**Kick-off: mobile manipulator for machine tending**

Workshops that run small batches want one robot to serve several machines. We will offer a mobile manipulator: a collaborative six-axis arm and a workshop cabinet on an autonomous base. It drives to a station, stops, and then works with the arm. We plan 40 a year. It is a premium product; safety and uptime count for more than cost. Arm, cabinet and base are to be our own designs, because we owe customers spares for ten years.

**Work**
- Payload 20 kg, gripper included, at 0.8 m beyond the vehicle's side, from 0.8 to 1.6 m above the floor.
- Returns to a taught point within 0.2 mm.
- Feels contact when it sets a part in a fixture.
- Tool face to ISO 9409-1-80-6-M8.
- Lockable storage for two sets of tools, each 500 x 500 x 80 mm and 20 kg, and a work surface.

**Travel**
- At most 1.35 m wide, 1.9 m long and 2.7 m high with the arm folded; at most 800 kg.
- 1.2 m/s on level floor; ramps of 5 %.
- 6 hours between charges at 600 W on average.
- Customers' docks give 48 V, up to 50 A, through two poles 120 mm apart and 112 mm above the floor.
- Indoors, 5 to 35 °C.

**Safety**
- No fences. ISO 3691-4 applies, including a person lying on the floor.
- An emergency stop at hand height from every side (ISO 13850).
- It must not tip when the loaded arm is stopped at full stretch.
- No single fault may set the arm moving.
- No cables outside that could catch.

**Means**
We have a general machine and sheet-metal shop with welding, printing and assembly. Outside suppliers cover castings, forgings, mouldings, extrusions, rubber, springs, woodwork, circuit boards, coatings and catalogue drives.

The designer's answer:

## What the stations ask

Three load cases lead the design:

- **Holding.** 20 kg at the arm's full 1.75 m gives 20 x 9.81 x 1.75 = 343 Nm at the shoulder, before the arm's own weight.
- **Emergency stop.** At worst the brakes, not the motors, catch the loaded arm sideways. I estimate 2330 Nm of overturning moment on the vehicle, to be tested.
- **Ramp foot.** With castors 650 mm before and behind the drive wheels, a 5 % ramp leaves a wheel 650 x 0.05 / 2 = 16 mm short of the floor.

## Main choices

| Question | Chosen | Rejected, and why |
|---|---|---|
| Place of the arm | On the cabinet, shoulder 1.44 m up | On the deck beside it: the 1.2 m high cabinet blocks its forward swing, and the foot takes the deck over the battery |
| Drive wheels | Two in the middle, on sprung rockers, with four castors | Rigid axles: they lose the floor at the ramp's foot |
| Standing firm | Rockers locked while the arm works | Free rockers: too little righting moment, see below. Outriggers: drives and floor room for a margin that locks and ballast give |
| Joint gears | Strain wave | Planetary: one arc minute of play at 1.4 m is 0.4 mm, twice the allowance |

Links of 862 and 728.7 mm reach about 1.07 m beyond the side at 0.8 m height: with the wrist 159 mm above the tool, √(1591² − 478²) + 154 − 601 = 1070 mm.

## Grip on the road, rigid at the station

Each wheel hangs on a 12 mm steel rocker whose pivot lies 300 mm behind it. The spring is 85 mm compressed at 10.5 N/mm. It acts at 485 mm from the pivot, so it presses the wheel down with 892 x 485 / 300 = 1440 N; the drive's weight brings that to about 1650 N. A 20 mm sleeve in a 42 mm hole, 153 mm from the pivot, limits the swing to 4.1°, or 21 mm at the wheel.

With ballast and payload, the ramp takes 800 x 9.81 x (0.05 + 0.02 rolling) x 0.125 / 2 = 34 Nm per wheel. The drive gives 55 Nm.

The same springs are harmful at a station, because they take 3300 N off the castors. With the castors swivelled inward their contact lies 395 mm from the middle. That leaves (7850 − 3300) x 0.395 = 1800 Nm against the 2330 Nm. So a spring-applied caliper grips a fin on each rocker whenever the wheel brake holds. The whole weight then counts: 7850 x 0.395 = 3100 Nm. A caliper's 2500 N, 444 mm from the pivot, holds 3700 N at the wheel.

Seven steel bars of 8.4 kg belong to that weight, 59 kg in all. They are bolted to the floor plate behind the wheel drives. Without them 7260 x 0.395 = 2870 Nm would be left, a thin margin.

## Six joints from three sizes

Each joint stacks output flange, crossed roller bearing, gear, frameless motor, brake and drive board around a hollow shaft. The bearing alone carries the next link.

| Joint | Motor x ratio x 0.75 | Rated / peak | Demand, estimated |
|---|---|---|---|
| Base, shoulder | 8.2 x 120 | 738 / 900 Nm | 721 held, 846 moving, at 1.75 m |
| Elbow | 4.3 x 100 | 320 / 433 Nm | 292 held, 376 moving |
| Wrists | 1.25 x 100; rated lower | 67 / 107 Nm | see check |

The gears allow 806, 484 and 140 Nm on average, so none limits its joint in normal work. An emergency stop by the brakes puts about 1330 Nm on a large gear, above its repeated peak of 1070 Nm, so such stops must stay rare; its maker must say how many it bears.

A second encoder reads each output with 20 bits, a step of 0.01 mm at 1.75 m. On each board one processor runs the motor and another watches the output. The brake opens only while both agree.

## Couplings that must not slip

Ten V-clamps join the arm, so a joint comes out with four screws once its harness is unplugged under the caps. The two large ones would slip before an emergency stop is over; I estimate 1330 Nm there. Four 8 mm dowels on a 76 mm radius take it instead: 1330 / (4 x 0.076) = 4.4 kN each, 87 MPa in shear and 68 MPa on the holes, if they share it evenly; that is to be tested. They stand unevenly, so only one position fits.

The foot bolts clamp no wood. An aluminium ring 51 mm high passes through the 50 mm worktop to a 20 mm steel plate on the load frame.

## Seeing a person on the floor

Scanners hang at two opposite corners and look out at 192 mm, through a slit from 180 to 205 mm. A lying test cylinder of 200 mm is 78 mm wide at that height. The cover above the slit is carried from the chassis by a shelf, so no post stands in the beam. Three studs level each scanner; a sixth of a turn is 0.15°, or 8 mm at 3 m.

## Pieces at forty a year

Volume rules out hard tooling. Sand patterns and forming moulds pay only where shape demands them.

| Pieces | Material | Process | What it asks of the shape |
|---|---|---|---|
| Joint housings, link tubes, elbow counterpart | Aluminium A356 | Sand cast, machined | Even walls, bored seats |
| Foot, motor housings, tube ends, mount ring, stop post | Aluminium 6061-T6 | Turned, drilled | Round profiles |
| Clamp halves, output flanges | Aluminium 7075-T6 | Turned | Clamps split after turning |
| Motor shafts | 42CrMo4 | Turned | Journals reached from the ends |
| Chassis, rockers, deck, ballast | Mild steel S235 | Laser; welded where joined, powder coated | Flat plates |
| Covers, cabinet walls, drawers | Steel DC01 | Laser, bent | Constant thickness |
| Rims, sunk panels | ABS | Thermoformed | Leaning walls |
| Caps, bezels, trims | PA12 | Powder printed, painted | No draft needed |
| Worktop | Plywood | Routed | Flat |

The battery hatch is 8 mm aluminium: 7.7 kg to lift, where steel would be 22 kg. Gears, motors, bearings, brakes, wheel drives, castors, scanners and battery are bought.

## Power and cables

The 48 V, 100 Ah battery lies low at the rear. Two contactors cut the wheel drives. The supply for logic and brakes stays on through a stop, though the brakes close. The arm's harness runs through hollow shafts and tubes. At each shaft a fixed sleeve holds it, so it winds in the shaft without pulling on its plugs. Five cables hang in loops to the sliding tray that holds the arm's controller.

## Building and servicing

Weld the chassis; fit locks, rockers, drives from inside the tub, castors, ballast, electrics and covers; then deck and cabinet; then the arm from the foot outward. Boards come out under their caps, the battery through its hatch, the controller on its tray.

## Check against the brief

- **Payload and reach:** reach met; 20 kg partly missed, as it holds only for compact loads. At 1.75 m the shoulder has only 2 % to spare and the elbow 9 %, on estimated weights that weighing must confirm; at the 1.4 m asked, the load takes 69 Nm off the shoulder. The wrists' 67 Nm, less about 10 Nm for their own weight, holds 20 kg only with its centre within about 90 mm of the tool face. Longer grippers must carry less. Question to the buyer: is that enough? If not, stronger wrist joints have to be worked out; the model doesn't have them.
- **0.2 mm:** to be tested; the polyurethane wheels give a little. How the arm finds its station again after each drive is still to be worked out.
- **Contact:** met in range. A full payload weighs 196 N, which leaves 304 N of the sensor's 500 N for a part that jams as it is lifted; a range of 200 N would leave next to nothing there. A part that is set down takes its weight off the sensor. Held out level with its centre 90 mm from the tool face, the payload puts about 24 Nm on the sensor, of 50 Nm; a range of 20 Nm would end at about 70 mm. The wider range feels light touches less finely; how light a touch it still feels is to be tested.
- **Tool face:** met: six M8 on 80 mm, a 50 mm recess, an 8 mm pin hole.
- **Storage:** met for size, 647 x 598 mm and 93 mm high inside, on 45 kg full-extension slides. They open 570 of 600 mm. A 500 mm set needs 560 mm to clear its drawer's lock and the pull of the drawer above; with 450 mm it would have to be tilted out. The work surface is 780 x 880 mm, but the arm's foot stands in its middle and leaves 317 mm before and behind it: is that enough for the buyer?
- **Size:** met: 1.20 m over the light strips, 1.70 m over the stop buttons, 2.37 m high folded.
- **Mass:** estimated at 780 kg with the ballast against tipping, cables not counted. That is only 20 kg under the limit; to be weighed. Each bar left out saves 8.4 kg and costs 33 Nm against tipping.
- **Speed:** met, 12 rad/s x 0.125 m = 1.5 m/s for 1.2.
- **Ramp:** met, 21 mm of travel for 16, 55 Nm for 34, and 6 mm left under the skirt at the crest.
- **Running time:** met with a new battery: 4800 Wh x 0.8 / 600 W = 6.4 h. Once age or cold has taken 6 % of its capacity, 6 hours drain it below the last fifth. That stays open: it takes a larger battery, or the buyer's leave to drain it further.
- **Dock:** met for the contacts' places, 120 mm apart and 112 mm up. The charging fuse is rated 63 A, so the dock's full 50 A load it to 79 %, within the usual 80 %; one of 50 A would have no margin. The charging contacts are rated 60 A, so the dock's limit of 50 A, not the fuse, guards them against a small overload. Charging at full current is to be tested. The battery needs about 54 to 58 V for it, and the model has no charger: do the docks reach that? If not, the vehicle needs a charger that steps their voltage up.
- **5 to 35 °C:** the rims' screw holes give 1 mm each way for about 0.9 mm of growth, which is close; that and the rest are to be tested.
- **No fences:** the arm's contact forces are to be tested.
- **Lying person:** the beam is placed for it; to be tested. One levelling step up would lift it over the cylinder at 3 m, so the instructions have each scanner set a step low, to 184 mm at 3 m out from its corner. The rest of ISO 3691-4, such as the stopping distance, isn't shown yet.
- **Emergency stops:** met on every side, within ISO 13850's 0.6 to 1.7 m: at 782 mm on both flanks and the front wall of the cabinet, and at 780 mm on a post at the deck's rear edge, beside the drawers' way. Those on the skirt sit only 152 mm up, too low to serve front and rear alone.
- **Tipping:** 3100 against an estimated 2330 Nm, to be tested. It needs the 59 kg of ballast low in the chassis; the weighing must show that 800 kg leaves room for it.
- **Single fault:** two channels in the arm's control, but one brake in each joint; to be tested. At every stop the arm's control keeps the motors holding until the output encoders show that each brake does. The shoulder's then carries 721 of its 10 x 120 = 1200 Nm; whether one can still give way with the power off is to be assessed. If so, its joint needs a second brake, which the model lacks.
- **Loose cables:** met on the robot itself; a gripper's lead from the tool socket, and the pendant's while it is plugged in, stay outside. The instructions allow only grippers that cover their lead; the buyer must say whether the pendant's may hang out.
- **Cost:** not costed.
- **Spares for ten years:** our own pieces can be made again; for the bought ones, suppliers must still commit themselves.

Next:

1. Get the buyer's answers, first on payload; they hold up release.
2. Weigh the vehicle, then test tipping, the brakes' hold, the scanners and the arm's contact forces; these hold it up too.

design.py (build123d, millimetres) builds the pieces and their assembly, and ends with product, the parts list, where each made piece names the folder of its shop programs. Its other words: bodies: what moves as one, the first standing still; joins: how the copies of a body hold; joints: a tree, each at 0 in the pose drawn; stops: copies that meet at the end of a range; couples: gears, screws, belts and cables; rolls: how it runs on the floor; springs: their two ends; cables: drawn only; order: each copy with the way it comes from, and how far; show: about six seconds of the product at work; along: threaded on before the wire is fixed; yearly: how many are made in a year; spec: the ratings, loads, sizes and flows of such a product; drives: what moves each axis; tools: tool points with their payload; tolerances: datums, sizes and fits that matter, by piece. Part 1 of 5:

FILE: design.py
"""Mobile manipulator: a 20 kg six-axis collaborative arm on a workshop cabinet and an autonomous base."""
from collections import defaultdict
from dataclasses import dataclass, replace
from functools import cache
from math import atan2, cos, degrees, dist, hypot, radians, sin, tan

from build123d import *


# ---------------------------------------------------------------- standard sizes
PITCH = {3: 0.5, 4: 0.7, 5: 0.8, 6: 1, 8: 1.25, 10: 1.5, 12: 1.75}
TAP_DRILL = {3: 2.5, 4: 3.3, 5: 4.2, 6: 5, 8: 6.8, 10: 8.5, 12: 10.2}
CLEARANCE = {3: 3.4, 4: 4.5, 5: 5.5, 6: 6.6, 8: 9, 10: 11, 12: 13.5}
HEAD = {3: 5.5, 4: 7, 5: 8.5, 6: 10, 8: 13, 10: 16, 12: 18}  # ISO 4762
KEY = {3: 2.5, 4: 3, 5: 4, 6: 5, 8: 6, 10: 8, 12: 10}
BUTTON_HEAD = {4: (7.6, 2.2, 2.5), 5: (9.5, 2.75, 3), 6: (10.5, 3.3, 4), 10: (17.5, 5.5, 6)}  # ISO 7380: across, high, key
LEAD_IN = 0.5
SLIP = 0.04  # taken off a pilot's diameter
CLOSE = 0.02  # taken off a pilot that centres a gear
BOND = 0.05  # play of a bonded seat
PIN_PRESS = 0.02  # taken off the hole of a pressed pin
HUB_FLAT = 0.8  # depth of the flat that drives a pressed hub
PLATE_BREAK, SHEET_BREAK = 0.4, 0.3  # chamfer on the cut edges that a hand meets

# ---------------------------------------------------------------- arm: axes and pose
SHOULDER_HEIGHT, UPPER_ARM, FOREARM = 236.3, 862, 728.7
WRIST_OFFSET, WRIST_SPAN, TOOL_SPAN = 201, 159.3, 154.3
UPPER_ARM_OFFSET = 260
POSE = dict(base=45.5, shoulder=8.5, elbow=154, wrist1=186, wrist2=90, wrist3=0)
PAYLOAD_KG = 20

BAND = 1.5  # how far the flat ring stands over its clamp, and overhangs it
FLANK = 20  # angle of the clamp's wedge
SPLIT = 3  # gap between two clamp halves
SPIGOT = 3
END_WALL, NECK_ROOT = 12, 1.2  # the wall that leads the arm's moment from a flange's neck out to its tube, and the corner between them
STRETCH = 0.3  # how far a rubber piece is drawn into what it presses on


@dataclass(frozen=True)
class Coupling:
    """Two conical flanges, centred by a spigot and clocked by a pin, that two clamp halves draw together."""
    name: str
    radius: float  # over the flat ring
    half: float  # half the clamp's width
    tip: float  # flange radius
    neck: float
    rim: float  # flange thickness at its tip
    spigot: float
    pin: float
    screw: int
    screw_at: float
    screw_seat: float
    screw_length: int
    trim: float  # width of the bright ring beside it
    wall: float = END_WALL
    radii: tuple = ()  # at the root of the flange and behind its neck
    pin_angles: tuple = (0,)  # several pins carry the torque where the clamp would slip; they stand unevenly, so that one position only goes
    pin_fit: tuple = (0.03, "ream")  # their play in the female flange, and how its holes are finished

    @property
    def root(self):
        return self.rim + (self.tip - self.neck) * tan(radians(FLANK))

    @property
    def shoulder(self):
        return self.half + BAND

    @property
    def bore(self):
        return self.spigot - 3

    @property
    def pin_at(self):
        return (self.spigot + self.neck) / 2

    @property
    def pins(self):
        return [polar(self.pin_at, 1, angle)[0] for angle in self.pin_angles]


LARGE_CLAMP = Coupling("Large", 102, 8, 87, 81, 2.5, 71, 8, 6, 94, 9, 20, 12, pin_angles=(0, 100, 180, -100), pin_fit=(0.05, "bore"))
SHOULDER_CLAMP = Coupling("Shoulder", 88, 8, 73, 67, 2.5, 57, 6, 6, 80, 9, 20, 0)
MEDIUM_CLAMP = Coupling("Medium", 81, 8, 66, 60, 2.5, 50, 6, 6, 73, 9, 20, 12)
SMALL_CLAMP = Coupling("Small", 55, 7, 42, 37.5, 2.2, 29.5, 4, 5, 48, 7, 16, 7)
FOREARM_CLAMP = Coupling("Forearm", 55, 13, 42, 37.5, 7, 29.5, 4, 5, 48, 7, 16, 0, 24, (1.5, 2.5))  # as slim as a wrist's, but it carries the elbow's moment
COUPLINGS = (LARGE_CLAMP, SHOULDER_CLAMP, MEDIUM_CLAMP, FOREARM_CLAMP, SMALL_CLAMP)


@dataclass(frozen=True)
class Gear:
    """Cup strain wave set of the high-torque series, to its catalogue sizes, but ordered with a hollow wave generator and larger boss holes, whose screws carry the torque by friction."""
    size: int
    ratio: int
    limits: tuple  # of the average and of the repeated peak torque, N m
    od: float
    width: float
    circle: float
    screw: int
    pitch_d: float
    depth: float  # boss face to circular spline
    boss: float
    boss_t: float
    bore: float
    boss_circle: float
    boss_screw: int
    pin: tuple  # clocks hub, boss, bearing and flange: across, long, distance from the axis
    grams: tuple


@dataclass(frozen=True)
class Motor:
    """Frameless torque motor, to its catalogue sizes."""
    od: float
    stack: float
    coil: float  # height of an end winding
    gap_d: float
    bore: float
    rim: float
    slots: int
    poles: int
    torque: float
    grams: tuple


@dataclass(frozen=True)
class PowerPlug:
    """A keyed two-pole plug in its upright board socket, to the sizes of its series."""
    name: str
    amps: int
    size: tuple  # long, wide, and high when mated
    pitch: float
    hole: float
    grams: float


XT60, XT30 = PowerPlug("XT60", 30, (16, 8.2, 24), 7.2, 4.5, 7), PowerPlug("XT30", 15, (10.2, 5.2, 20), 5, 1.8, 2)


@dataclass(frozen=True)
class Rear:
    """Motor shaft, brake, encoders and board."""
    name: str
    bearing: tuple  # bore, outside, width
    pilot: tuple  # the bearing that carries the output shaft's free end: bore, outside, width
    shaft_bore: float
    hub_seat: float  # under wave generator and brake disc
    hexagon: float  # across the flats on which the brake disc slides
    ring_seat: float
    tube: float
    sleeve: float  # motor housing's radius
    post_at: float
    screw: int
    brake: tuple  # across, high, screw radius, screw length, grams
    standoff: int
    rings: tuple  # motor and output encoder rings, across
    board: float
    lead_at: float
    core: float  # across one core of the harness
    power: PowerPlug
    plugs: tuple  # x of the plugs of the harnesses from the hollow shaft and from the branch
    rows: tuple  # y of the power plugs and of the signal plugs
    pin: tuple  # the two dowels that place the board: across, long
    leads: float  # the motor's leads in their sleeve
    motor_plug: tuple
    press: float  # interference under the wave generator
    v_ring: tuple  # section and fitted width

    bundle = property(lambda r: 1.1 * r.core)  # the harness's radius


@dataclass(frozen=True)
class Size:
    """One size of joint. z runs from the output's clamp face toward the cap, x toward the branch."""
    name: str
    out: Coupling
    wall: float
    branch_at: float
    cap: float  # cap's top above the branch's axis
    flange: float
    bearing: tuple  # crossed roller bearing: outside, width, flange thickness, body radius, raceway radius, grams
    circle: float  # its bolt circle
    count: int
    screw: int
    adapter: float  # adapter ring's flange
    lip: float
    seal: float  # O-ring's bore
    hub: float
    lengths: tuple  # of the bearing, gear and output screws
    gear: Gear
    motor: Motor
    rear: Rear
    rated: float
    peak: float
    speed: float
    brake: float  # N m at the motor

    radius = property(lambda j: j.out.radius)
    mouth = property(lambda j: j.out.shoulder + 0.5)  # where the housing begins
    cup = property(lambda j: j.flange + j.bearing[1])
    seat = property(lambda j: j.cup + j.adapter)
    spline = property(lambda j: j.cup + j.gear.depth)
    front = property(lambda j: j.spline + j.gear.width)
    stack = property(lambda j: j.front + 12 + j.motor.coil)
    back = property(lambda j: j.stack + j.motor.stack + j.motor.coil + 2)
    plate = property(lambda j: j.back + END_PLATE)
    board = property(lambda j: j.plate + j.rear.standoff)
    guide = property(lambda j: j.board + GUIDE_RISE)
    post = property(lambda j: j.guide + GUIDE_T + POST)
    rim = property(lambda j: j.branch_at + j.radius * (1 - RIM_SLOPE) + 3)
    trim = property(lambda j: j.rim + j.radius / 6)


END_PLATE, BOARD_T, POST, TUBE_WALL, AIR_GAP, WAVE_WASHER = 10, 1.6, 8, 2, 0.6, 1.5
GUIDE_RISE, GUIDE_T, SLEEVE_PLAY, SLEEVE_REACH, SADDLE, TIE = 15, 1.5, 0.6, 15, (1.5, 5.5), (2.5, 1)  # the fixed guide of the harness
RETAINER_T, RETAINER_NIP, RETAINER_SCREW, GENERATOR_HUB = 2.5, 0.3, (3, 8), 3  # what clamps the front motor bearing
PLATE_SCREW, REAR_FLANGE, DISC_FLOAT, DISC_PLAY, SET_FLAT = 20, 16, 0.8, 0.1, 0.25
RIM_SLOPE, TRIM_SLOPE, CAP_SLOPE, CAP_WALL = 0.42, 0.34, 0.14, 3
CAP_ROWS = ((0, 1), (0.35, 0.985), (0.65, 0.95), (0.87, 0.885), (0.97, 0.8), (1, 0.71))  # shares of height and radius
POST_ANGLE, LEAD_ANGLE, BRAKE_ANGLE, BOARD_ANGLE, PIN_ANGLE, BRAKE_LEAD_ANGLE = 60, 90, 110, 30, 35, 198
READER, RING_HUB, SET_SCREW, SET_ANGLE = (7, 10, 5), 5, (3, 5), 120
BOSS_SEAT, GASKET, GASKET_GAP = 4, 1.5, 1

BIG_REAR = Rear("Large", (40, 52, 7), (20, 27, 4), 25, 36, 32.4, 32, 22, 65, 61.25, 4, (92, 20, 40, 30, 620), 30, (46, 38), 66, 52, 3.2, XT60, (30, 44), (7, -13), (4, 40), 7, (46, 13, 8), 0.07, (4, 6))
SMALL_REAR = Rear("Small", (25, 37, 7), (12, 18, 4), 16, 22, 20.4, 20, 14, 41.5, 38.25, 3, (56, 12, 23.5, 20, 150), 20, (30, 24), 43, 31, 2.4, XT30, (19, 27), (5, -9), (3, 28), 3, (28, 10, 6), 0.05, (3, 4.5))
PHASE_AMPS = {"Large": 45, "Small": 10}  # what board, plug and leads give the motor at most
# The small motor is wound for 0.143 N m/A: 10 A give a wrist 107 N m, and at 210 degrees a second it generates 43 V.
# A gear passes on three quarters: 8.2 N m x 120 gives the shoulder 738 N m, and 4.3 N m x 100 gives the elbow 320 N m.
LARGE = Size("Large", LARGE_CLAMP, 5, 134, 130, 14, (192, 22, 10, 74, 60, 3400), 176, 12, 6, 5, 80.5, 159, 14, (25, 35, 55),
             Gear(45, 120, (806, 1070), 155, 19, 140, 8, 114.3, 31.3, 72, 9.6, 32, 54, 12, (4, 40, 32.5), (1150, 460, 650)),
             Motor(115, 50, 6.5, 87, 72, 2.8, 24, 28, 8.2, (1097, 370, 683)), BIG_REAR, 738, 900, 120, 10)
MEDIUM = Size("Medium", MEDIUM_CLAMP, 4, 120, 94, 12, (155, 18, 8, 60, 48, 1750), 147, 16, 4, 4, 69.6, 134, 12, (20, 35, 45),
              Gear(40, 100, (484, 738), 135, 17, 120, 6, 101.6, 28.6, 64, 8.5, 32, 50, 10, (4, 35, 28.5), (850, 340, 470)),
              Motor(115, 25, 6.5, 87, 72, 2.8, 24, 28, 4.3, (549, 370, 367)), BIG_REAR, 320, 433, 150, 5)
SMALL = Size("Small", SMALL_CLAMP, 3.5, 87.3, 78, 11, (103, 14, 6, 39, 30, 580), 96, 12, 3, 4, 44.3, 86, 9, (16, 25, 35),
             Gear(25, 100, (140, 204), 85, 10, 75, 4, 63.5, 21.8, 40, 5.3, 20, 30, 6, (3, 28, 17), (210, 84, 115)),
             Motor(70, 18, 5, 51, 40, 2, 18, 20, 1.25, (161, 110, 112)), SMALL_REAR, 67, 107, 210, 1.5)
SIZES = (LARGE, MEDIUM, SMALL)


@dataclass(frozen=True)
class Housing:
    name: str
    size: Size
    branch: Coupling
    reach: float  # joint axis to the branch's clamp face
    ringed: bool  # a trim ring sits on the branch
    blend: float = 0  # between branch and barrel

    step = property(lambda h: h.branch.trim if h.ringed else 0)
    end = property(lambda h: h.reach - h.branch.shoulder - h.step)
    branch_r = property(lambda h: min(h.branch.radius, h.size.radius - 1))
    end_wall = property(lambda h: h.size.wall if h.ringed else END_WALL)  # the trim ring's seat is a thick wall itself


BASE_HOUSING = Housing("Base", LARGE, LARGE_CLAMP, UPPER_ARM_OFFSET - LARGE.branch_at, True)
SHOULDER_HOUSING = Housing("Shoulder", LARGE, SHOULDER_CLAMP, 124, False, 10)
ELBOW_HOUSING = Housing("Elbow", MEDIUM, MEDIUM_CLAMP, 100, False, 3.5)
WRIST_HOUSING = Housing("Wrist", SMALL, SMALL_CLAMP, WRIST_SPAN - SMALL.branch_at, True)
HOUSINGS = (BASE_HOUSING, SHOULDER_HOUSING, ELBOW_HOUSING, WRIST_HOUSING)

BEND_DROP = UPPER_ARM_OFFSET - MEDIUM.branch_at - (WRIST_OFFSET - WRIST_SPAN)  # elbow's output face to the forearm's axis
BEND_REACH, BEND_WALL = 114, 4.5
UPPER_SPAN = UPPER_ARM - SHOULDER_HOUSING.reach - ELBOW_HOUSING.reach
FORE_SPAN = FOREARM - BEND_REACH - WRIST_HOUSING.reach
END_COLLAR, LINK_WALL = 25, 4.5  # the collar keeps the weld away from the finished flange
MOUTHS = {"Shoulder": 86, "Medium": 80, "Forearm": 55, "Small": 55}  # a link's radius where its tube meets its end
UPPER_MOUTH, FORE_MOUTH = 5, 6.5  # wall of a bored mouth; the upper arm's is nearly that of its tube, so that the wide ring casts without a heavy place
MOUTH_WALLS = {"Shoulder": UPPER_MOUTH, "Medium": UPPER_MOUTH, "Forearm": FORE_MOUTH, "Small": FORE_MOUTH}
MOUTH_LAND, MOUTH_DEPTH, WELD_PILOT, WELD_PLAY = 12, 12.5, 10, 0.1
WELD_ROOT, TUBE_BEVEL, END_BEVEL = 1, 45, 25  # the V that the weld fills: its root face on the pilot, and its angles
UPPER_ROWS = ((60, 83.5), (130, 78), (220, 75.5), (330, 75), (450, 75.5), (550, 78))  # distance, radius
FORE_ROWS = ((84, 55), (244, 54), (394, 52), (474, 52.5))

FOOT_D, FOOT_CIRCLE, FOOT_SCREW, FOOT_SEAT, FOOT_POCKET, FOOT_PIN, FOOT_SLOT, FOOT_ROOM = 245, 210, 10, 20, 20, 8, 10, 92
FOOT_HEIGHT = SHOULDER_HEIGHT - LARGE.branch_at
TOOL_D, TOOL_CIRCLE, TOOL_RECESS, TOOL_THREAD, TOOL_PIN, TOOL_PLATE = 100, 80, 50, 8, 8, 20  # ISO 9409-1-80-6-M8
TOOL_LENGTH = TOOL_SPAN - SMALL.branch_at
TOOL_FLOOR, SOCKET_AT, SOCKET_WALL = 20, 33, 8
SOCKET_THREAD, SOCKET_TAIL = (10, 0.75), 12  # an M8 A panel socket is held by M10 x 0.75
SENSOR_D, SENSOR_TOP, REGISTER, SENSOR_PIN = 64, 58, 2, (4, 10)  # each face of the force sensor sits in a recess and on a pin


# ---------------------------------------------------------------- sketches and holes
@dataclass
class Holes:
    """A pattern of like holes, drilled into a plane from its outside."""
    plane: Plane
    points: list
    d: float
    depth: float
    kind: str = "drill"  # drill, ream, bore, tap, or flat for a counterbore
    through: bool = True
    fine: float = 0  # the pitch, if it isn't the coarse one
    sink: float = 0  # chamfer of the mouth

    pitch = property(lambda h: h.fine or PITCH[h.d])
    tap_drill = property(lambda h: round(h.d - h.fine, 1) if h.fine else TAP_DRILL[h.d])

    @property
    def drilled(self):
        return self.depth + 3 * self.pitch if self.kind == "tap" and not self.through else self.depth


def above(z):
    return Plane.XY.offset(z)


def below(z):
    return Plane((0, 0, z), (1, 0, 0), (0, 0, -1))


def polar(radius, count, start=0):
    return [(radius * cos(radians(start + 360 * k / count)), radius * sin(radians(start + 360 * k / count))) for k in range(count)]


def grid(x, y, at=(0, 0)):
    return [(at[0] + u * x / 2, at[1] + v * y / 2) for u in (-1, 1) for v in (-1, 1)]


UP, DOWN = (Align.CENTER, Align.CENTER, Align.MIN), (Align.CENTER, Align.CENTER, Align.MAX)


def drill(patterns):
    """Cuts the patterns into the part that is being built."""
    for h in patterns:
        with Locations(*[h.plane.location * Pos(x, y) for x, y in h.points]):
            Cylinder(h.d / 2, h.depth, align=DOWN, mode=Mode.SUBTRACT)
            if h.drilled > h.depth:
                Cylinder(h.tap_drill / 2, h.drilled, align=DOWN, mode=Mode.SUBTRACT)
            if h.sink:
                Cone(h.d / 2, h.d / 2 + h.sink, h.sink, align=DOWN, mode=Mode.SUBTRACT)


class Round(float):
    """The radius of a corner."""


def chamfered(points):
    """Corners (r, z); a third number breaks that corner by so much, unless it is a Round."""
    out = []
    for before, p, after in zip([points[-1], *points], points, [*points[1:], points[0]]):
        if len(p) == 2 or isinstance(p[2], Round):
            out.append(p[:2])
            continue
        for q in (before, after):
            share = p[2] / hypot(q[0] - p[0], q[1] - p[1])
            out.append((p[0] + (q[0] - p[0]) * share, p[1] + (q[1] - p[1]) * share))
    return out


def section(points, frame=Plane.XY):
    """Half section of a round piece about the frame's z axis."""
    with BuildSketch(Plane(frame.origin, frame.x_dir, -frame.y_dir)) as sketch:
        with BuildLine():
            Polyline(*chamfered(points), close=True)
        make_face()
        for r, z, radius in (p for p in points if isinstance(p[-1], Round)):
            fillet(vertices().sort_by_distance((r, z))[0], radius)
    return sketch.sketch


def spin(points, frame=Plane.XY, mode=Mode.ADD):
    revolve(section(points, frame), Axis(frame.origin, frame.z_dir), mode=mode)


def turned(points, holes=()):
    with BuildPart() as piece:
        spin(points)
        drill(holes)
    return piece.part


def ring(inner, outer, low, high):
    return [(inner, low), (outer, low), (outer, high), (inner, high)]


def slanted(z, slope):
    """A plane through z on the axis that rises toward +x."""
    return Plane((0, 0, z), (1, 0, slope), (-slope, 0, 1))


# ---------------------------------------------------------------- fasteners
@cache
def make_cap_screw(d, length):
    with BuildPart() as screw:
        spin([(0, -length), (d / 2, -length, 0.12 * d), (d / 2, 0), (HEAD[d] / 2, 0), (HEAD[d] / 2, d, 0.1 * d), (0, d)])
        with BuildSketch(above(d)):
            RegularPolygon(KEY[d] / 2, 6, major_radius=False)
        extrude(amount=-0.55 * d, mode=Mode.SUBTRACT)
    return screw.part


@cache
def make_button_screw(d, length):
    head, high, key = BUTTON_HEAD[d]
    with BuildPart() as screw:
        spin([(0, -length), (d / 2, -length, 0.12 * d), (d / 2, 0), (head / 2, 0), (head / 2, 0.15 * high), (0.42 * head, 0.55 * high), (0.65 * key, high), (0, high)])
        with BuildSketch(above(high)):
            RegularPolygon(key / 2, 6, major_radius=False)
        extrude(amount=-0.6 * high, mode=Mode.SUBTRACT)
    return screw.part


@cache
def make_hexagon_bolt(d, length):
    with BuildPart() as bolt:
        with BuildSketch():
            RegularPolygon(0.8 * d, 6, major_radius=False)
        extrude(amount=0.64 * d)
        Cylinder(d / 2, length, align=DOWN)
    return bolt.part


@cache
def make_pan_screw(d, length):
    return turned([(0, -length), (d / 4, -length), (d / 2, d - length), (d / 2, 0), (0.95 * d, 0), (0.95 * d, 0.75 * d, 0.3 * d), (0, 0.75 * d)])


@cache
def make_set_screw(d, length):
    with BuildPart() as screw:
        spin([(0, -length), (d / 2, -length, 0.12 * d), (d / 2, 0), (0, 0)])
        with BuildSketch():
            RegularPolygon(d / 4, 6, major_radius=False)
        extrude(amount=-0.65 * d, mode=Mode.SUBTRACT)
    return screw.part


NUTS = {6: (10, 5.2), 16: (24, 8)}  # ISO 4032 M6 and ISO 4035 M16 x 1.5: across the flats, high


@cache
def make_nut(d):
    with BuildPart() as nut:
        with BuildSketch():
            RegularPolygon(NUTS[d][0] / 2, 6, major_radius=False)
            Circle(d / 2, mode=Mode.SUBTRACT)
        extrude(amount=NUTS[d][1])
    return nut.part


@cache
def make_washer(bore, outside, t):
    return turned(ring(bore / 2, outside / 2, 0, t))


@cache
def make_dowel(d, length):
    return turned([(0, 0), (d / 2, 0, 0.1 * d), (d / 2, length, 0.1 * d), (0, length)])


STUD = {3: 6, 4: 8}
FLATS = {3: 5.5, 4: 7}


def standoff_thread(d, length):
    return Holes(above(length), [(0, 0)], d, min(10, length - 2))


@cache
def make_standoff(d, length):
    with BuildPart() as standoff:
        with BuildSketch():
            RegularPolygon(FLATS[d] / 2, 6, major_radius=False)
        extrude(amount=length)
        Cylinder(d / 2, STUD[d], align=DOWN)
        drill([standoff_thread(d, length)])
    return standoff.part


# ---------------------------------------------------------------- couplings
def cone_flange(c):
    """Outside of a flange, from its face at z = 0 to its neck."""
    return [(c.tip, 0, 0.3), (c.tip, c.rim), (c.neck, c.root, *map(Round, c.radii[:1]))]


def neck_corner(c):
    return c.neck, c.shoulder, Round(c.radii[1]) if c.radii else NECK_ROOT


def male_flange(c):
    return [(c.spigot - SLIP / 2, -SPIGOT, LEAD_IN), (c.spigot - SLIP / 2, 0), *cone_flange(c)]


def female_flange(c):
    return [(c.spigot, SPIGOT + 1), (c.spigot, 0, LEAD_IN), *cone_flange(c)]


def pin_hole(c, face, press):
    """The index pin is pressed into the male flange and slips into the female one."""
    play, kind = (-PIN_PRESS, "ream") if press else c.pin_fit
    return Holes(face, c.pins, c.pin + play, c.pin + (0 if press else 1), kind, False)


def behind_neck(c, step, outside):
    """From a flange's neck over the seat of its trim ring, if it has one, out to that radius."""
    seat = [(c.tip + 0.3, c.shoulder), (c.tip + 0.3, c.shoulder + step)] if step else []
    return [neck_corner(c), *seat, (outside, c.shoulder + step)]


def socket_profile(c, step):
    """A female flange, reaching a little way into its casting."""
    outside, depth = c.tip + 2, c.shoulder + step + 1
    return [(0, SPIGOT + 1), *female_flange(c), *behind_neck(c, step, outside), (outside, depth), (0, depth)]


def socket_core(c, step, wall, past=1):
    """The cored way through a female flange; it flares behind the trim ring's seat."""
    flare = [(c.bore, c.shoulder), (c.bore + step * 0.8, c.shoulder + step + wall + 1)] if step else [(c.bore, c.shoulder + wall + 1)]
    return [(0, -past), (c.bore, -past), *flare, (0, flare[-1][1])]


def clamp_profile(c):
    bore, floor, outside = c.neck + 0.5, c.tip + 0.7, c.radius - BAND
    mouth, bottom = (c.rim + (c.tip - r) * tan(radians(FLANK)) for r in (bore, floor))
    relief = [0.6 * radius for radius in c.radii[:1]]  # clears the flange's root
    return [(bore, -c.half, 0.3), (outside, -c.half, LEAD_IN), (outside, c.half, LEAD_IN), (bore, c.half, 0.3), (bore, mouth, *relief), (floor, bottom), (floor, -bottom), (bore, -mouth, *relief)]


def clamp_holes(c):
    face = Plane.XZ.offset(-SPLIT / 2)
    return [Holes(face, [(-c.screw_at, 0)], c.screw, c.screw_length - c.screw_seat, "tap", False), Holes(face, [(c.screw_at, 0)], CLEARANCE[c.screw], c.screw_seat)]


@cache
def make_clamp_half(c):
    with BuildPart() as half:
        spin(clamp_profile(c))
        split(bisect_by=Plane.XZ.offset(-SPLIT / 2), keep=Keep.BOTTOM)
        with BuildSketch(Plane.XZ.offset(-c.screw_seat)), Locations((c.screw_at + 10, 0)):  # room for the screw's head
            SlotCenterToCenter(20, 2 * c.screw)
        extrude(amount=-c.radius, mode=Mode.SUBTRACT)
        drill(clamp_holes(c))
    return half.part


@cache
def make_flat_ring(c):
    return turned(ring(c.radius - BAND - STRETCH, c.radius, -c.shoulder, c.shoulder))


@cache
def make_trim_ring(c):
    seat, wall = c.tip + 0.5, 2
    return turned([(seat, 0), (c.radius, 0, LEAD_IN), (c.radius, c.trim, LEAD_IN), (c.radius - wall, c.trim), (c.radius - wall, wall), (seat + wall, wall), (seat + wall, c.trim), (seat, c.trim)])


# ---------------------------------------------------------------- joint housings, trims and caps
def branch_face(h):
    """The branch's clamp face, z pointing into the housing."""
    return Plane((h.reach, 0, h.size.branch_at), (0, 0, 1), (-1, 0, 0))


def shoulder_top(j):
    return j.seat + 2 * j.screw + 3


def barrel_room(j, stock=0, past=1):
    """Inside of the barrel: bearing seat, tapped shoulder, then the plain wall."""
    seat, bore, inner = j.bearing[0] / 2 - stock, j.lip + 0.4 - stock, j.radius - j.wall
    thick = shoulder_top(j)
    top = j.rim + j.radius * RIM_SLOPE + past + 5
    mouth = [(seat, j.mouth - past)] if stock else [(seat + LEAD_IN, j.mouth - past), (seat + LEAD_IN, j.mouth), (seat, j.mouth + LEAD_IN)]
    return [(0, j.mouth - past), *mouth, (seat, j.seat - stock), (bore, j.seat - stock), (bore, thick), (j.lip + 0.4, thick + 0.1), (inner, thick + 5), (inner, top), (0, top)]


def branch_room(h):
    """Inside of the branch."""
    inner, start = h.branch_r - h.size.wall, h.reach - h.end + h.end_wall
    with BuildPart(mode=Mode.PRIVATE) as room:
        spin([(0, start), (inner, start, h.size.wall), (inner, h.reach), (0, h.reach)], branch_face(h))
        split(bisect_by=above(shoulder_top(h.size) + 1), keep=Keep.TOP)
    return room.part


def bearing_screws(j):
    return polar(j.circle / 2, j.count, 180 / j.count)


def housing_holes(h):
    j = h.size
    return [Holes(below(j.seat), bearing_screws(j), j.screw, j.lengths[0] - j.bearing[2] - j.adapter + 2 * PITCH[j.screw], "tap", False),
            pin_hole(h.branch, branch_face(h).reverse(), False)]


@cache
def housing_body(h):
    """Barrel and branch, solid."""
    j = h.size
    with BuildPart(mode=Mode.PRIVATE) as body:
        spin(ring(0, j.radius, j.mouth, j.branch_at + 2 * j.radius))
        split(bisect_by=slanted(j.rim, RIM_SLOPE), keep=Keep.BOTTOM)
        spin(ring(0, h.branch_r, h.reach - h.end, h.reach), branch_face(h))
        if h.blend:
            fillet(body.edges().filter_by(GeomType.BSPLINE), h.blend)
    return body.part


@cache
def make_housing(h):
    face = branch_face(h)
    with BuildPart() as housing:
        add(housing_body(h))
        spin(socket_profile(h.branch, h.step), face)
        spin(barrel_room(h.size), mode=Mode.SUBTRACT)
        add(branch_room(h), mode=Mode.SUBTRACT)
        spin(socket_core(h.branch, h.step, h.end_wall), face, Mode.SUBTRACT)
        drill(housing_holes(h))
    return housing.part


@cache
def make_cap_trim(j):
    """The bright band under the cap; its inner sleeve centres in housing and cap."""
    sleeve = j.radius - j.wall - 0.9
    with BuildPart() as trim:
        for inner, outer, low, high in ((sleeve - 1, j.radius, j.rim + GASKET_GAP, j.trim), (sleeve - 2, sleeve, j.rim - 4, j.trim + 2)):
            with BuildPart():
                spin(ring(inner, outer, 0, j.branch_at + 2 * j.radius))
                split(bisect_by=slanted(low, RIM_SLOPE), keep=Keep.TOP)
                split(bisect_by=slanted(high, TRIM_SLOPE), keep=Keep.BOTTOM)
    return trim.part


@cache
def make_cap_gasket(j):
    """Foam tape on the housing's rim, at its free thickness."""
    with BuildPart() as gasket:
        spin(ring(j.radius - j.wall + 0.25, j.radius - 0.25, 0, j.branch_at + 2 * j.radius))
        split(bisect_by=slanted(j.rim, RIM_SLOPE), keep=Keep.TOP)
        split(bisect_by=slanted(j.rim + GASKET, RIM_SLOPE), keep=Keep.BOTTOM)
    return gasket.part


def cap_sections(j, wall):
    """Slanted sections of the cap, round as seen along the axis."""
    sections = []
    for height, width in CAP_ROWS:
        slope, r = TRIM_SLOPE + (CAP_SLOPE - TRIM_SLOPE) * height, (j.radius - 0.3 - wall) * width
        low, high = j.trim - (0.5 if wall else 0), j.branch_at + j.cap - wall
        with BuildSketch(slanted(low + (high - low) * height, slope)) as sketch:
            Ellipse(r * hypot(1, slope), r)
        sections.append(sketch.sketch.face())
    return sections


def posts(j):
    """The cap's own posts stand on the end plate, and pass the board without touching it."""
    return polar(j.rear.post_at, 3, POST_ANGLE)


@cache
def make_cap(j):
    d, high = j.rear.screw, j.radius
    boss, seats = HEAD[d] / 2 + 2.3, [(x, y, j.post) for x, y in posts(j)]
    with BuildPart() as cap:
        loft(cap_sections(j, 0))
        with Locations(*seats):  # a boss may reach below the slanted rim
            Cylinder(boss, d, align=UP)
        with BuildPart(mode=Mode.SUBTRACT):
            loft(cap_sections(j, CAP_WALL))
            with Locations(*seats):  # screw bosses
                Cylinder(boss, high, align=UP, mode=Mode.SUBTRACT)
        drill([Holes(above(j.post + high), posts(j), CLEARANCE[d], high), Holes(above(j.post + high), posts(j), HEAD[d] + 1, high - 3)])
    return cap.part


def output_flange_profile(j):
    c, bore, race = j.out, j.gear.bore / 2, j.bearing[4] - 4
    recess = (j.gear.boss_circle + HEAD[j.gear.boss_screw]) / 2 + 1
    return [(bore, BOSS_SEAT, LEAD_IN), (recess, BOSS_SEAT), (recess, 2), (c.bore, 2), (c.bore, -SPIGOT), *male_flange(c), (c.neck, j.flange - 1.5, LEAD_IN), (race, j.flange - 1.5), (race, j.flange), (bore, j.flange, LEAD_IN)]


def boss_screws(j):
    return polar(j.gear.boss_circle / 2, 8)


def boss_pin(j, side=1):
    """It stands between two screws; side is -1 as seen from below."""
    return polar(j.gear.pin[2], 1, side * 22.5)


def boss_holes(j, z, depth):
    """Where the boss's screws and its pin pass through a piece."""
    return [Holes(below(z), boss_screws(j), CLEARANCE[j.gear.boss_screw], depth), Holes(below(z), boss_pin(j, -1), j.gear.pin[0] + 0.2, depth)]


def output_flange_holes(j):
    return [*boss_holes(j, BOSS_SEAT, j.flange - BOSS_SEAT), pin_hole(j.out, below(0), True)]


@cache
def make_output_flange(j):
    return turned(output_flange_profile(j), output_flange_holes(j))


def output_hub_profile(j):
    """Clamps the flexspline's boss, centres it on bearing and flange, and holds the hollow output shaft."""
    nose, face, tube = j.gear.bore / 2, j.cup + j.gear.boss_t, j.rear.tube / 2
    rim = j.gear.boss_circle / 2 + j.gear.boss_screw
    return [(tube - TUBE_WALL, BOSS_SEAT, LEAD_IN), (nose - CLOSE / 2, BOSS_SEAT, LEAD_IN), (nose - CLOSE / 2, face), (rim, face, LEAD_IN), (rim, face + j.hub, LEAD_IN),
            (tube + BOND / 2, face + j.hub, LEAD_IN), (tube + BOND / 2, j.cup - 4), (tube - TUBE_WALL, j.cup - 4)]


def output_hub_holes(j):
    top = above(j.cup + j.gear.boss_t + j.hub)
    return [Holes(top, boss_screws(j), j.gear.boss_screw, j.hub, "tap"), Holes(top, boss_pin(j), j.gear.pin[0] - PIN_PRESS, j.hub, "ream")]


@cache
def make_output_hub(j):
    return turned(output_hub_profile(j), output_hub_holes(j))


def motor_shaft_end(j):
    return j.board - 1.5


def set_flat(j):
    """From where to where the output shaft has a flat for the encoder ring's set screw; it ends with the shaft."""
    low = j.board + BOARD_T + READER[2]
    return low, low + RING_HUB + 0.5


def output_shaft_profile(j):
    """Pilot bearing and encoder ring share one journal."""
    r, low, end = j.rear, j.cup - 4, set_flat(j)[1]
    bore, journal, step = r.tube / 2 - TUBE_WALL, (r.pilot[0] - CLOSE / 2) / 2, motor_shaft_end(j) - r.pilot[2] - 1
    return [(bore, low), (r.tube / 2, low, LEAD_IN), (r.tube / 2, step, LEAD_IN), (journal, step), (journal, end, 0.2), (bore, end, 0.3)]


def flats(across, low, high, count=1, mode=Mode.ADD):
    """The slivers that flats take off a shaft, or leave standing in a hub."""
    with Locations((0, 0, low)), PolarLocations(across / 2, count):
        Box(2, across / 2, high - low, align=(Align.MIN, Align.CENTER, Align.MIN), mode=mode)


@cache
def make_output_shaft(j):
    with BuildPart() as shaft:
        spin(output_shaft_profile(j))
        flats(j.rear.pilot[0] - 2 * SET_FLAT, *set_flat(j), mode=Mode.SUBTRACT)
    return shaft.part


def gear_screws(j):
    return polar(j.gear.circle / 2, 12)


def gear_screw_seat(j):
    return j.front + 1.5 * j.gear.screw - j.lengths[1]


def adapter_profile(j):
    flange, bore, spline, relief = (j.bearing[0] - CLOSE) / 2, j.gear.pitch_d / 2 + 1, j.gear.od / 2, j.bearing[4] + 1.5
    face = [(bore, j.cup + 1), (relief, j.cup + 1), (relief, j.cup)] if relief > bore else [(bore, j.cup, LEAD_IN)]
    return [*face, (flange, j.cup, LEAD_IN), (flange, j.seat, LEAD_IN), (j.lip, j.seat), (j.lip, j.front + 3, LEAD_IN), (spline, j.front + 3, LEAD_IN), (spline, j.spline), (bore, j.spline, LEAD_IN)]


def adapter_holes(j):
    return [Holes(below(j.cup), gear_screws(j), HEAD[j.gear.screw] + 0.5, gear_screw_seat(j) - j.cup, "flat", False),
            Holes(below(j.cup), gear_screws(j), CLEARANCE[j.gear.screw], j.gear.depth),
            Holes(below(j.cup), bearing_screws(j), CLEARANCE[j.screw], j.adapter)]


CORD, GROOVE = 1.5, (2, 1.15)  # O-ring's cord; its groove's width and depth


@cache
def make_adapter_ring(j):
    middle = (j.seal + CORD) / 2
    with BuildPart() as adapter:
        spin(adapter_profile(j))
        spin(ring(middle - GROOVE[0] / 2, middle + GROOVE[0] / 2, j.cup - 1, j.cup + GROOVE[1]), mode=Mode.SUBTRACT)
        drill(adapter_holes(j))
    return adapter.part


def motor_housing_profile(j):
    m, z, sleeve = j.motor, j.front, j.rear.sleeve
    flange, seat, stator, coils = (j.gear.od - CLOSE) / 2, j.rear.bearing[1] / 2, m.od / 2 + BOND / 2, m.od / 2 - m.rim + 1
    thick = z + max(12, 2.3 * j.gear.screw + 5) if j.gear.circle / 2 < sleeve else z + 12
    waist = [(stator + 3, thick), (stator + 3, j.back - REAR_FLANGE), (sleeve, j.back - REAR_FLANGE)] if j is LARGE else [(sleeve, thick)]
    return [(seat - 2, z + 1.5), (j.gear.pitch_d / 2 + 1, z + 1.5), (j.gear.pitch_d / 2 + 1, z), (flange, z, LEAD_IN), (flange, thick, 0.3), *waist, (sleeve, j.back, 0.3),
            (stator, j.back, LEAD_IN), (stator, j.stack), (coils, j.stack), (coils, z + 10 - RETAINER_NIP), (seat, z + 10 - RETAINER_NIP, LEAD_IN), (seat, z + 3), (seat - 2, z + 3)]


def retainer_screws(j):
    return polar(j.rear.bearing[1] / 2 + 5, 3)


def retainer_screw_seat(j):
    return j.front + 10 + RETAINER_T - RETAINER_SCREW[1]


def retainer_holes(j):
    return [Holes(above(RETAINER_T), retainer_screws(j), RETAINER_SCREW[0], RETAINER_T, "tap")]


@cache
def make_bearing_retainer(j):
    """Draws the front bearing's outer ring against its shoulder, so that this bearing takes the wave generator's thrust both ways."""
    seat = j.rear.bearing[1] / 2
    return turned(ring(seat - 1.8, seat + 7.8, 0, RETAINER_T), retainer_holes(j))


def motor_housing_holes(j):
    through, recess, d = j.gear.circle / 2 > j.rear.sleeve, j.front + 1.5, RETAINER_SCREW[0]
    return [Holes(below(j.front), gear_screws(j), j.gear.screw, 12 if through else 1.5 * j.gear.screw + 2 * PITCH[j.gear.screw], "tap", through),
            Holes(below(recess), retainer_screws(j), HEAD[d] + 0.5, retainer_screw_seat(j) - recess, "flat", False), Holes(below(recess), retainer_screws(j), CLEARANCE[d], j.front + 10 - recess),
            Holes(above(j.back), polar(j.rear.post_at, 3), j.rear.screw, PLATE_SCREW - END_PLATE + 2 * PITCH[j.rear.screw], "tap", False)]


@cache
def make_motor_housing(j):
    return turned(motor_housing_profile(j), motor_housing_holes(j))


def end_plate_profile(j):
    seat, pilot, top = j.rear.bearing[1] / 2, (j.motor.od + BOND - CLOSE) / 2, j.rear.bearing[2] + WAVE_WASHER
    return [(seat, 0, LEAD_IN), (pilot - 1.5, 0), (pilot - 1.5, -1.5), (pilot, -1.5, LEAD_IN), (pilot, 0), (j.rear.sleeve, 0, 0.3), (j.rear.sleeve, END_PLATE, LEAD_IN), (seat - 2.5, END_PLATE), (seat - 2.5, top), (seat, top)]


def board_screws(j):
    return polar(j.rear.post_at, 3, BOARD_ANGLE)


def board_pins(j):
    return [polar(j.rear.post_at - 2, 1, angle)[0] for angle in (-PIN_ANGLE, 180 + PIN_ANGLE)]


def pin_depth(j):
    return j.rear.pin[1] - j.rear.standoff - 3


def end_plate_holes(j):
    r, face = j.rear, above(END_PLATE)
    return [Holes(face, polar(r.post_at, 3), CLEARANCE[r.screw], END_PLATE), Holes(face, posts(j) + board_screws(j) + polar(r.brake[2], 3, BRAKE_ANGLE), r.screw, END_PLATE, "tap"),
            Holes(face, board_pins(j), r.pin[0] - PIN_PRESS, pin_depth(j), "ream", False),
            Holes(face, polar(r.lead_at, 1, LEAD_ANGLE), r.leads + 1.5, END_PLATE + 1.5)]


@cache
def make_end_plate(j):
    return turned(end_plate_profile(j), end_plate_holes(j))


def motor_shaft_profile(j):
    """The journal begins just inside the front bearing, so that the wave generator's hub stops on the inner ring and clamps it."""
    r, end, step = j.rear, motor_shaft_end(j), j.front + GENERATOR_HUB + 0.3
    hub, journal, bore, brake = (r.hub_seat + r.press) / 2, r.bearing[0] / 2 + 0.005, r.shaft_bore / 2, brake_seat(j)[1]
    rotor, corners, pilot = r.bearing[0] / 2 + 2, r.hub_seat / 2 - DISC_PLAY, r.pilot[1] / 2 - 0.005
    return [(bore, j.spline, LEAD_IN), (hub, j.spline, LEAD_IN), (hub, step), (journal, step, 0.3), (journal, j.front + 10), (rotor, j.front + 10), (rotor, j.front + 11), (rotor + 1.5, j.front + 11),
            (rotor + 1.5, j.stack - 4), (rotor, j.stack - 4), (rotor, j.back, 0.3), (journal, j.back), (journal, j.plate, LEAD_IN), (corners, j.plate), (corners, brake, LEAD_IN),
            (r.ring_seat / 2, brake), (r.ring_seat / 2, end, 0.3), (pilot, end, 0.3), (pilot, end - r.pilot[2]), (bore, end - r.pilot[2])]


def brake_seat(j):
    return j.plate, j.plate + j.rear.brake[1] + 1


def generator_flat(j):
    return j.rear.hub_seat - 2 * HUB_FLAT, j.spline, j.front + GENERATOR_HUB


@cache
def make_motor_shaft(j):
    with BuildPart() as shaft:
        spin(motor_shaft_profile(j))
        flats(*generator_flat(j), mode=Mode.SUBTRACT)
        flats(j.rear.hexagon - DISC_PLAY, *brake_seat(j), 6, Mode.SUBTRACT)
    return shaft.part


def rotor_hub_profile(j):
    bore, seat, end = j.rear.bearing[0] / 2 + 2 + BOND / 2, (j.motor.bore - BOND) / 2, j.stack + j.motor.stack + 2
    return [(bore, j.stack - 4, 0.3), (seat + 2, j.stack - 4, 0.3), (seat + 2, j.stack - 2), (seat, j.stack - 2), (seat, end, LEAD_IN), (bore, end, LEAD_IN)]


@cache
def make_rotor_hub(j):
    return turned(rotor_hub_profile(j))


HEAT_BRIDGE, HEAT_BRIDGE_AT, GAP_PAD = (8, 8, 54), 28, 2.5


@cache
def make_heat_bridge():
    """Leads the heat of a large joint's transistors from the board, through a soft pad, into the brake's body and the motor housing."""
    with BuildPart() as bar:
        Box(*HEAT_BRIDGE)
    return bar.part


BOARD_HOLE = {3: 3.2, 4: 4.3}
PIN_PLAY, POST_ROOM = 0.06, 1.5  # of the board on its dowels, and round the cap's posts
PHASE_HOLES = {"Large": (2.4, 19), "Small": (1.3, 11.5)}  # hole for a motor lead, and their pitch
BOARD_FLAT = 0.88  # share of the radius at which the board is cut back for the harness


@cache
def make_drive_board(j):
    r = j.rear
    with BuildPart() as board:
        with BuildSketch():
            Circle(r.board)
            Circle(r.tube / 2 + 1.5, mode=Mode.SUBTRACT)
            with Locations((r.board * BOARD_FLAT, 0)):
                Rectangle(r.board, 2 * r.board, align=(Align.MIN, Align.CENTER), mode=Mode.SUBTRACT)
            with PolarLocations(r.post_at + 10, 3, POST_ANGLE):
                SlotCenterToCenter(20, FLATS[r.screw] + 2 * POST_ROOM, mode=Mode.SUBTRACT)
            with Locations(*board_screws(j)):
                Circle(BOARD_HOLE[r.screw] / 2, mode=Mode.SUBTRACT)
            with Locations(board_pins(j)[0]):
                Circle((r.pin[0] + PIN_PLAY) / 2, mode=Mode.SUBTRACT)
            with Locations(board_pins(j)[1]):
                SlotCenterToCenter(1, r.pin[0] + PIN_PLAY, mode=Mode.SUBTRACT)
            with Locations(*[(x, r.rows[0]) for x in r.plugs]), GridLocations(0, r.power.pitch, 1, 2):
                Circle(r.power.hole / 2, mode=Mode.SUBTRACT)
            with Locations(*polar(r.lead_at, 1, LEAD_ANGLE)), GridLocations(PHASE_HOLES[r.name][1], 0, 3, 1):
                Circle(PHASE_HOLES[r.name][0] / 2, mode=Mode.SUBTRACT)
        extrude(amount=BOARD_T)
    return board.part


def sleeve_radius(j):
    return j.rear.tube / 2 - TUBE_WALL - SLEEVE_PLAY


@cache
def make_guide_plate(j):
    """Stands on the cap's posts, and holds the harness's sleeve over the turning shaft."""
    r = j.rear
    arm = HEAD[r.screw] + 2.5
    with BuildPart() as star:
        with BuildSketch():
            Circle(sleeve_radius(j) + 6)
            with PolarLocations(r.post_at / 2, 3, POST_ANGLE):
                SlotCenterToCenter(r.post_at, arm)
        extrude(amount=GUIDE_T)
        drill([Holes(above(GUIDE_T), [(0, 0)], 2 * sleeve_radius(j) + 0.3, GUIDE_T), Holes(above(GUIDE_T), posts(j), BOARD_HOLE[r.screw], GUIDE_T)])
    return star.part


@cache
def make_harness_sleeve(j):
    """Stands still, and reaches into the shaft's mouth with a bell; the harness is tied to its saddle, so that it winds in the shaft and neither rubs on the edge nor pulls on its plugs."""
    outside, bore, (wall, high) = sleeve_radius(j), j.rear.bundle + 0.2, SADDLE
    with BuildPart() as sleeve:
        spin([(bore, -SLEEVE_REACH / 3), (outside - 0.8, -SLEEVE_REACH), (outside, -SLEEVE_REACH, 0.3), (outside, 0), (outside + 2.5, 0), (outside + 2.5, 1), (bore, 1)])
        with BuildPart():
            spin(ring(bore, bore + wall, 1, high))
            split(bisect_by=Plane.YZ, keep=Keep.BOTTOM)
    return sleeve.part


@cache
def make_circular_spline(j):
    g = j.gear  # the fine teeth of both splines are drawn as smooth faces
    return turned([(0.501 * g.pitch_d, j.spline), (g.od / 2 - 0.01, j.spline, 0.8), (g.od / 2 - 0.01, j.front, 0.8), (0.501 * g.pitch_d, j.front)], [Holes(above(j.front), gear_screws(j), CLEARANCE[g.screw], g.width)])


@cache
def make_flexspline(j):
    g, low = j.gear, j.cup
    r, t, b = 0.4965 * g.pitch_d, 0.012 * g.pitch_d, g.boss / 2
    return turned([(g.bore / 2, low), (b, low), (b, low + t / 2), (r - 4 * t, low + t / 2), (r - t / 2, low + 4 * t), (r - t / 2, j.spline - t), (r, j.spline), (r, j.front), (r - 1.5 * t, j.front),
                   (r - 1.5 * t, low + 4.5 * t), (r - 4.5 * t, low + 1.5 * t), (b, low + 1.5 * t), (b, low + g.boss_t), (g.bore / 2, low + g.boss_t)],
                  boss_holes(j, low, g.boss_t))


@cache
def make_wave_generator(j):
    g, middle = j.gear, (j.spline + j.front) / 2  # the cam is slightly oval, and is drawn round
    ball, race, bore, hub = 0.07 * g.pitch_d, 0.41 * g.pitch_d, j.rear.hub_seat / 2, j.rear.bearing[0] / 2 + 1.7
    with BuildPart() as plug:
        spin([(bore, j.spline), (0.475 * g.pitch_d, j.spline), (0.475 * g.pitch_d, j.front - 0.3), (race + 0.6 * ball, j.front - 0.3), (race + 0.6 * ball, middle), (race - 0.6 * ball, middle),
              (race - 0.6 * ball, j.front - 0.3), (hub, j.front - 0.3), (hub, j.front + GENERATOR_HUB), (bore, j.front + GENERATOR_HUB)])
        with Locations((0, 0, middle)), PolarLocations(race, 23):  # the thin bearing's balls
            Cylinder(ball / 2, ball / 2, align=UP)
        flats(*generator_flat(j))
    return plug.part


@cache
def make_main_bearing_inner(j):
    race, middle, v = j.bearing[4] - 0.1, j.flange + j.bearing[1] / 2, j.bearing[1] / 5
    return turned([(j.gear.bore / 2, j.flange), (race - 3, j.flange), (race - 3, j.flange + 3), (race, j.flange + 3), (race, middle - v), (race - v, middle), (race, middle + v), (race, j.cup), (j.gear.bore / 2, j.cup)],
                  boss_holes(j, j.flange, j.bearing[1]))


@cache
def make_main_bearing_outer(j):
    """Outer ring, with the rollers drawn as one ridge."""
    od, width, flange, body, race, _ = j.bearing
    middle, v = j.flange + width / 2, width / 5
    return turned([(race, j.flange + 0.5), (body, j.flange + 0.5, 1), (body, j.cup - flange), (od / 2 - 0.01, j.cup - flange, LEAD_IN), (od / 2 - 0.01, j.cup, LEAD_IN), (race, j.cup), (race, middle + v), (race - v, middle), (race, middle - v)],
                  [Holes(above(j.cup), bearing_screws(j), CLEARANCE[j.screw], flange)])


@cache
def make_main_bearing_seal(j):
    race, z = j.bearing[4], j.flange + 0.5
    return turned([(race - 3.05, z), (race, z), (race, z + 2.3), (race - 1, z + 2.3), (race - 1, z + 1), (race - 3.05, z + 0.6)])


@cache
def make_o_ring(j):
    with BuildPart() as seal:
        Torus((j.seal + CORD) / 2, CORD / 2)
    return seal.part


@cache
def make_v_ring(j):
    """Stretched over the output shaft; its lip runs on the motor shaft's end at z = 0, and keeps the gear's grease from brake and board."""
    bore, (high, wide) = j.rear.tube / 2, j.rear.v_ring
    return turned([(bore - STRETCH, -wide), (bore + high, -wide), (bore + high, -wide / 2), (bore + 0.4 * high, -0.45 * wide), (bore + high + 0.3, -0.5), (bore + high - 0.3, STRETCH), (bore - STRETCH, -0.3 * wide)])


@cache
def make_bearing_inner(bore, od, width):
    return turned(ring(bore / 2, bore / 2 + 0.16 * (od - bore), 0, width))

@cache
def make_bearing_outer(bore, od, width):  # balls, cage and seals are drawn as one with it
    inner, outer = bore / 2 + 0.16 * (od - bore) + 0.05, od / 2 - 0.16 * (od - bore)
    return turned([(inner, 0.3), (outer, 0.3), (outer, 0), (od / 2, 0), (od / 2, width), (outer, width), (outer, width - 0.3), (inner, width - 0.3)])


@cache
def make_wave_washer(j):  # drawn flat; it is pressed to half its free height, and preloads the bearings
    return turned(ring(j.rear.bearing[1] / 2 - 2.2, j.rear.bearing[1] / 2 - 0.2, 0, WAVE_WASHER))


@cache
def make_stator_stack(j):
    m = j.motor
    with BuildPart() as stack:
        spin(ring(m.gap_d / 2, m.od / 2, 0, m.stack))
        with PolarLocations(m.gap_d / 2, m.slots):
            Box(2.4, 1.2, m.stack, align=UP, mode=Mode.SUBTRACT)  # slot mouths
    return stack.part


@cache
def make_stator_windings(j):  # only the end windings are drawn
    m = j.motor
    inner, outer, edge = m.gap_d / 2 + 1.3, m.od / 2 - m.rim, 0.3 * m.coil
    with BuildPart() as windings:
        spin([(inner, -m.coil, edge), (outer, -m.coil, edge), (outer, 0), (inner, 0)])
        spin([(inner, m.stack), (outer, m.stack), (outer, m.stack + m.coil, edge), (inner, m.stack + m.coil, edge)])
    return windings.part


@cache
def make_rotor(j):
    m = j.motor
    outer = m.gap_d / 2 - AIR_GAP
    with BuildPart() as rotor:
        spin(ring(m.bore / 2, outer, -2, m.stack + 2))
        with Locations((0, 0, -2)), PolarLocations(outer, m.poles):
            Box((outer - m.bore / 2) * 1.1, 0.5, m.stack + 4, align=UP, mode=Mode.SUBTRACT)  # between the magnets
    return rotor.part


@cache
def make_brake_body(j):
    """Counter plate, armature and solenoid, with the slot in which the disc runs."""
    r = j.rear
    od, high, screws = r.brake[:3]
    bore, slot = r.hub_seat / 2 + 3.5, screws - r.screw
    return turned([(bore, 0), (od / 2, 0), (od / 2, high, 1), (bore, high), (bore, 5.2), (slot, 5.2), (slot, 1.8), (bore, 1.8)], [Holes(above(high), polar(screws, 3, BRAKE_ANGLE), CLEARANCE[r.screw], high)])


@cache
def make_brake_disc(j):
    """It slides on the shaft's hexagon, so that the armature clamps it against the counter plate; it is drawn released."""
    r = j.rear
    bore, outer, high = r.hub_seat / 2, r.brake[2] - r.screw - 0.7, r.brake[1] + 1 - DISC_FLOAT
    with BuildPart() as disc:
        spin([(bore, DISC_FLOAT), (bore + 3, DISC_FLOAT), (bore + 3, 2), (outer, 2), (outer, 5), (bore + 3, 5), (bore + 3, high), (bore, high)])
        flats(r.hexagon, DISC_FLOAT, high, 6)
    return disc.part


@cache
def make_motor_encoder_ring(j):
    r = j.rear
    return turned(ring((r.ring_seat + BOND) / 2, r.rings[0] / 2, 0, r.standoff - r.brake[1] - 3))


def set_screw_hole(j):
    outside = j.rear.rings[1] / 2
    return Holes(Plane((outside, 0, READER[2] - 1 + RING_HUB / 2), (0, 0, 1), (1, 0, 0)), [(0, 0)], SET_SCREW[0], outside - j.rear.pilot[0] / 2 + 0.5)


@cache
def make_output_encoder_ring(j):
    """Its lip stops on the shaft's end, well clear of the pilot bearing. A set screw holds it, so that it comes off for a change of board."""
    bore, outside, lip, end = j.rear.pilot[0] / 2, j.rear.rings[1] / 2, j.rear.tube / 2 - TUBE_WALL + 0.2, set_flat(j)[1] - j.board - BOARD_T - 1
    return turned([(bore, 0, 0.3), (outside, 0), (outside, end + 1), (lip, end + 1), (lip, end), (bore, end)], [set_screw_hole(j)])


@cache
def make_gap_pad():  # drawn at its free thickness; the board squeezes it by a fifth
    with BuildPart() as pad:
        Box(HEAT_BRIDGE[2], HEAT_BRIDGE[0], GAP_PAD, align=UP)
    return pad.part


@cache
def make_encoder_reader():
    with BuildPart() as reader:
        Box(*READER, align=(Align.MIN, Align.CENTER, Align.MIN))
    return reader.part


@cache
def make_lead_bush(j):
    """Lines the hole through which the motor's leads pass the end plate."""
    bore, outside = j.rear.leads / 2 + 0.15, (j.rear.leads + 1.5 - BOND) / 2
    return turned([(bore, 0), (outside, 0, 0.3), (outside, END_PLATE), (outside + 0.5, END_PLATE), (outside + 0.5, END_PLATE + 1), (bore, END_PLATE + 1)])


@cache
def make_cable_bush(j):
    """Lines the output end of the hollow shaft."""
    outside = (j.rear.tube - BOND) / 2 - TUBE_WALL
    return turned([(outside - 1, 1, 0.8), (outside + 2, 1), (outside + 2, BOSS_SEAT), (outside, BOSS_SEAT), (outside, j.cup - 4, 0.3), (outside - 1, j.cup - 4)])


@cache
def make_cable_tie(j):
    """Drawn tight round the sleeve's saddle and the harness."""
    (wide, t), saddle = TIE, j.rear.bundle + 0.2 + SADDLE[0]
    with BuildPart() as tie:
        with BuildSketch():
            for by, mode in ((t, Mode.ADD), (0, Mode.SUBTRACT)):
                with BuildSketch(mode=mode):
                    Circle(saddle + by)
                    split(bisect_by=Plane.YZ, keep=Keep.BOTTOM)
                    Ellipse(j.rear.bundle + by + 0.2, saddle + by)
        extrude(amount=wide / 2, both=True)
        with Locations((-saddle - t / 2, 0)):  # head
            Box(3.6, 5, 4.7, align=(Align.MAX, Align.CENTER, Align.CENTER))
    return tie.part


SIGNAL_PLUG, BRAKE_PLUG = (11.9, 4.5, 8), (5.9, 4.5, 8)  # JST PH, five and two poles


def brake_plug_at(j):
    """On top of the board, near its edge."""
    return polar(j.rear.board - 7.5, 1, BRAKE_LEAD_ANGLE)[0]


@cache
def make_plug(size):
    """A board's socket with its plug in, drawn as one."""
    with BuildPart() as plug:
        Box(*size, align=UP)
        with Locations((0, size[1] / 2, size[2] - 4)):  # key and latch
            Box(3, 2, 4, align=UP)
    return plug.part


# ---------------------------------------------------------------- foot, links and tool flange
def foot_profile():
    """z runs down from the clamp face."""
    c, bottom = LARGE_CLAMP, FOOT_HEIGHT
    return [(c.bore, SPIGOT + 1), *female_flange(c), (c.neck, c.shoulder), (c.radius - 1, c.shoulder, 1), (c.radius + 2, 30), (c.radius + 7, 52), (c.radius + 14, 76), (FOOT_D / 2, bottom - 8), (FOOT_D / 2, bottom, 1),
            (FOOT_ROOM, bottom, 1), (FOOT_ROOM, c.shoulder + 14), (c.bore, c.shoulder + 6)]


FOOT_SCREWS, FOOT_PINS = polar(FOOT_CIRCLE / 2, 6, 30), polar(FOOT_CIRCLE / 2, 2)


def foot_holes():
    return [pin_hole(LARGE_CLAMP, below(0), False), Holes(above(FOOT_HEIGHT), FOOT_SCREWS, CLEARANCE[FOOT_SCREW], FOOT_SEAT), Holes(above(FOOT_HEIGHT), FOOT_PINS[:1], FOOT_PIN + 0.03, 10, "ream", False)]


OUTLET, OUTLET_HEAD, OUTLET_HEIGHT = 12, 16, 44  # a spare cable outlet at the back of the front pocket
OUTLET_FACE = Plane((0, (FOOT_CIRCLE - FOOT_POCKET) / 2 - 0.2, FOOT_HEIGHT - OUTLET_HEIGHT), (1, 0, 0), (0, 1, 0))


def outlet_holes():
    return [Holes(OUTLET_FACE.offset(5), [(0, 0)], OUTLET_HEAD + 1, 5, "flat", False), Holes(OUTLET_FACE, [(0, 0)], OUTLET, 4)]


@cache
def make_blanking_plug():
    stem = (OUTLET + STRETCH) / 2
    return turned([(0, -6), (stem, -6, 1), (stem, 0), (OUTLET_HEAD / 2, 0), (OUTLET_HEAD / 2, 2, 1), (0, 2)])


def pin_slot():
    """The second pin stands in a slot, so that the distance between the two doesn't matter."""
    with BuildSketch(above(FOOT_HEIGHT)) as slot, Locations(FOOT_PINS[1]):
        SlotOverall(FOOT_SLOT, FOOT_PIN + 0.03)
    return slot.sketch


@cache
def make_foot():
    with BuildPart() as foot:
        spin(foot_profile())
        with BuildSketch(), PolarLocations(FOOT_CIRCLE / 2 + FOOT_POCKET, 6, 30):
            SlotCenterToCenter(2 * FOOT_POCKET, FOOT_POCKET)
        extrude(amount=FOOT_HEIGHT - FOOT_SEAT, mode=Mode.SUBTRACT)
        extrude(pin_slot(), -10, mode=Mode.SUBTRACT)
        drill(foot_holes() + outlet_holes())
    return foot.part


BRACKET_T, BRACKET_END, BRACKET_SCREW = 0.8, 3, 3
SOCKET_FLANGE, SOCKET_BODY, SOCKET_FRONT, SOCKET_REAR = (39.1, 12.5, 7.5), (26, 10), 23, 16  # D-sub of shell size A (IEC 60807-3), mated
SOCKET_THREADS = Holes(below(0), polar(33.3 / 2, 2), BRACKET_SCREW, 6.5)


def tube_end_profile(c):
    collar, wall, mouth, bore = c.shoulder + END_COLLAR, c.shoulder + c.wall, MOUTHS[c.name], c.bore - 2 * BRACKET_END
    pilot, bevel = mouth - MOUTH_WALLS[c.name] - WELD_PLAY / 2, MOUTH_WALLS[c.name] - WELD_ROOT
    return [(bore, -SPIGOT, LEAD_IN), *male_flange(c), neck_corner(c), (c.radius, c.shoulder, LEAD_IN),
            (mouth, collar - bevel * tan(radians(END_BEVEL))), (mouth - bevel, collar), (pilot, collar), (pilot, collar + WELD_PILOT, 1),
            (pilot - 2.5, collar + WELD_PILOT), (pilot - 2.5, wall, 3), (c.neck - 8, wall, 2), (c.neck - 8, c.shoulder, 1), (bore, c.shoulder, LEAD_IN)]


def bracket_screws(c):
    return polar(c.bore - BRACKET_END, 2, 90)


def tube_end_holes(c):
    return [pin_hole(c, below(0), True), Holes(below(-SPIGOT), bracket_screws(c), BRACKET_SCREW, 8.5, "tap", False)]


@cache
def make_tube_end(c):
    pin, threads = tube_end_holes(c)
    return turned(tube_end_profile(c), [replace(pin, depth=pin.depth + 0.6), threads])  # the jig's reamer goes past the pin
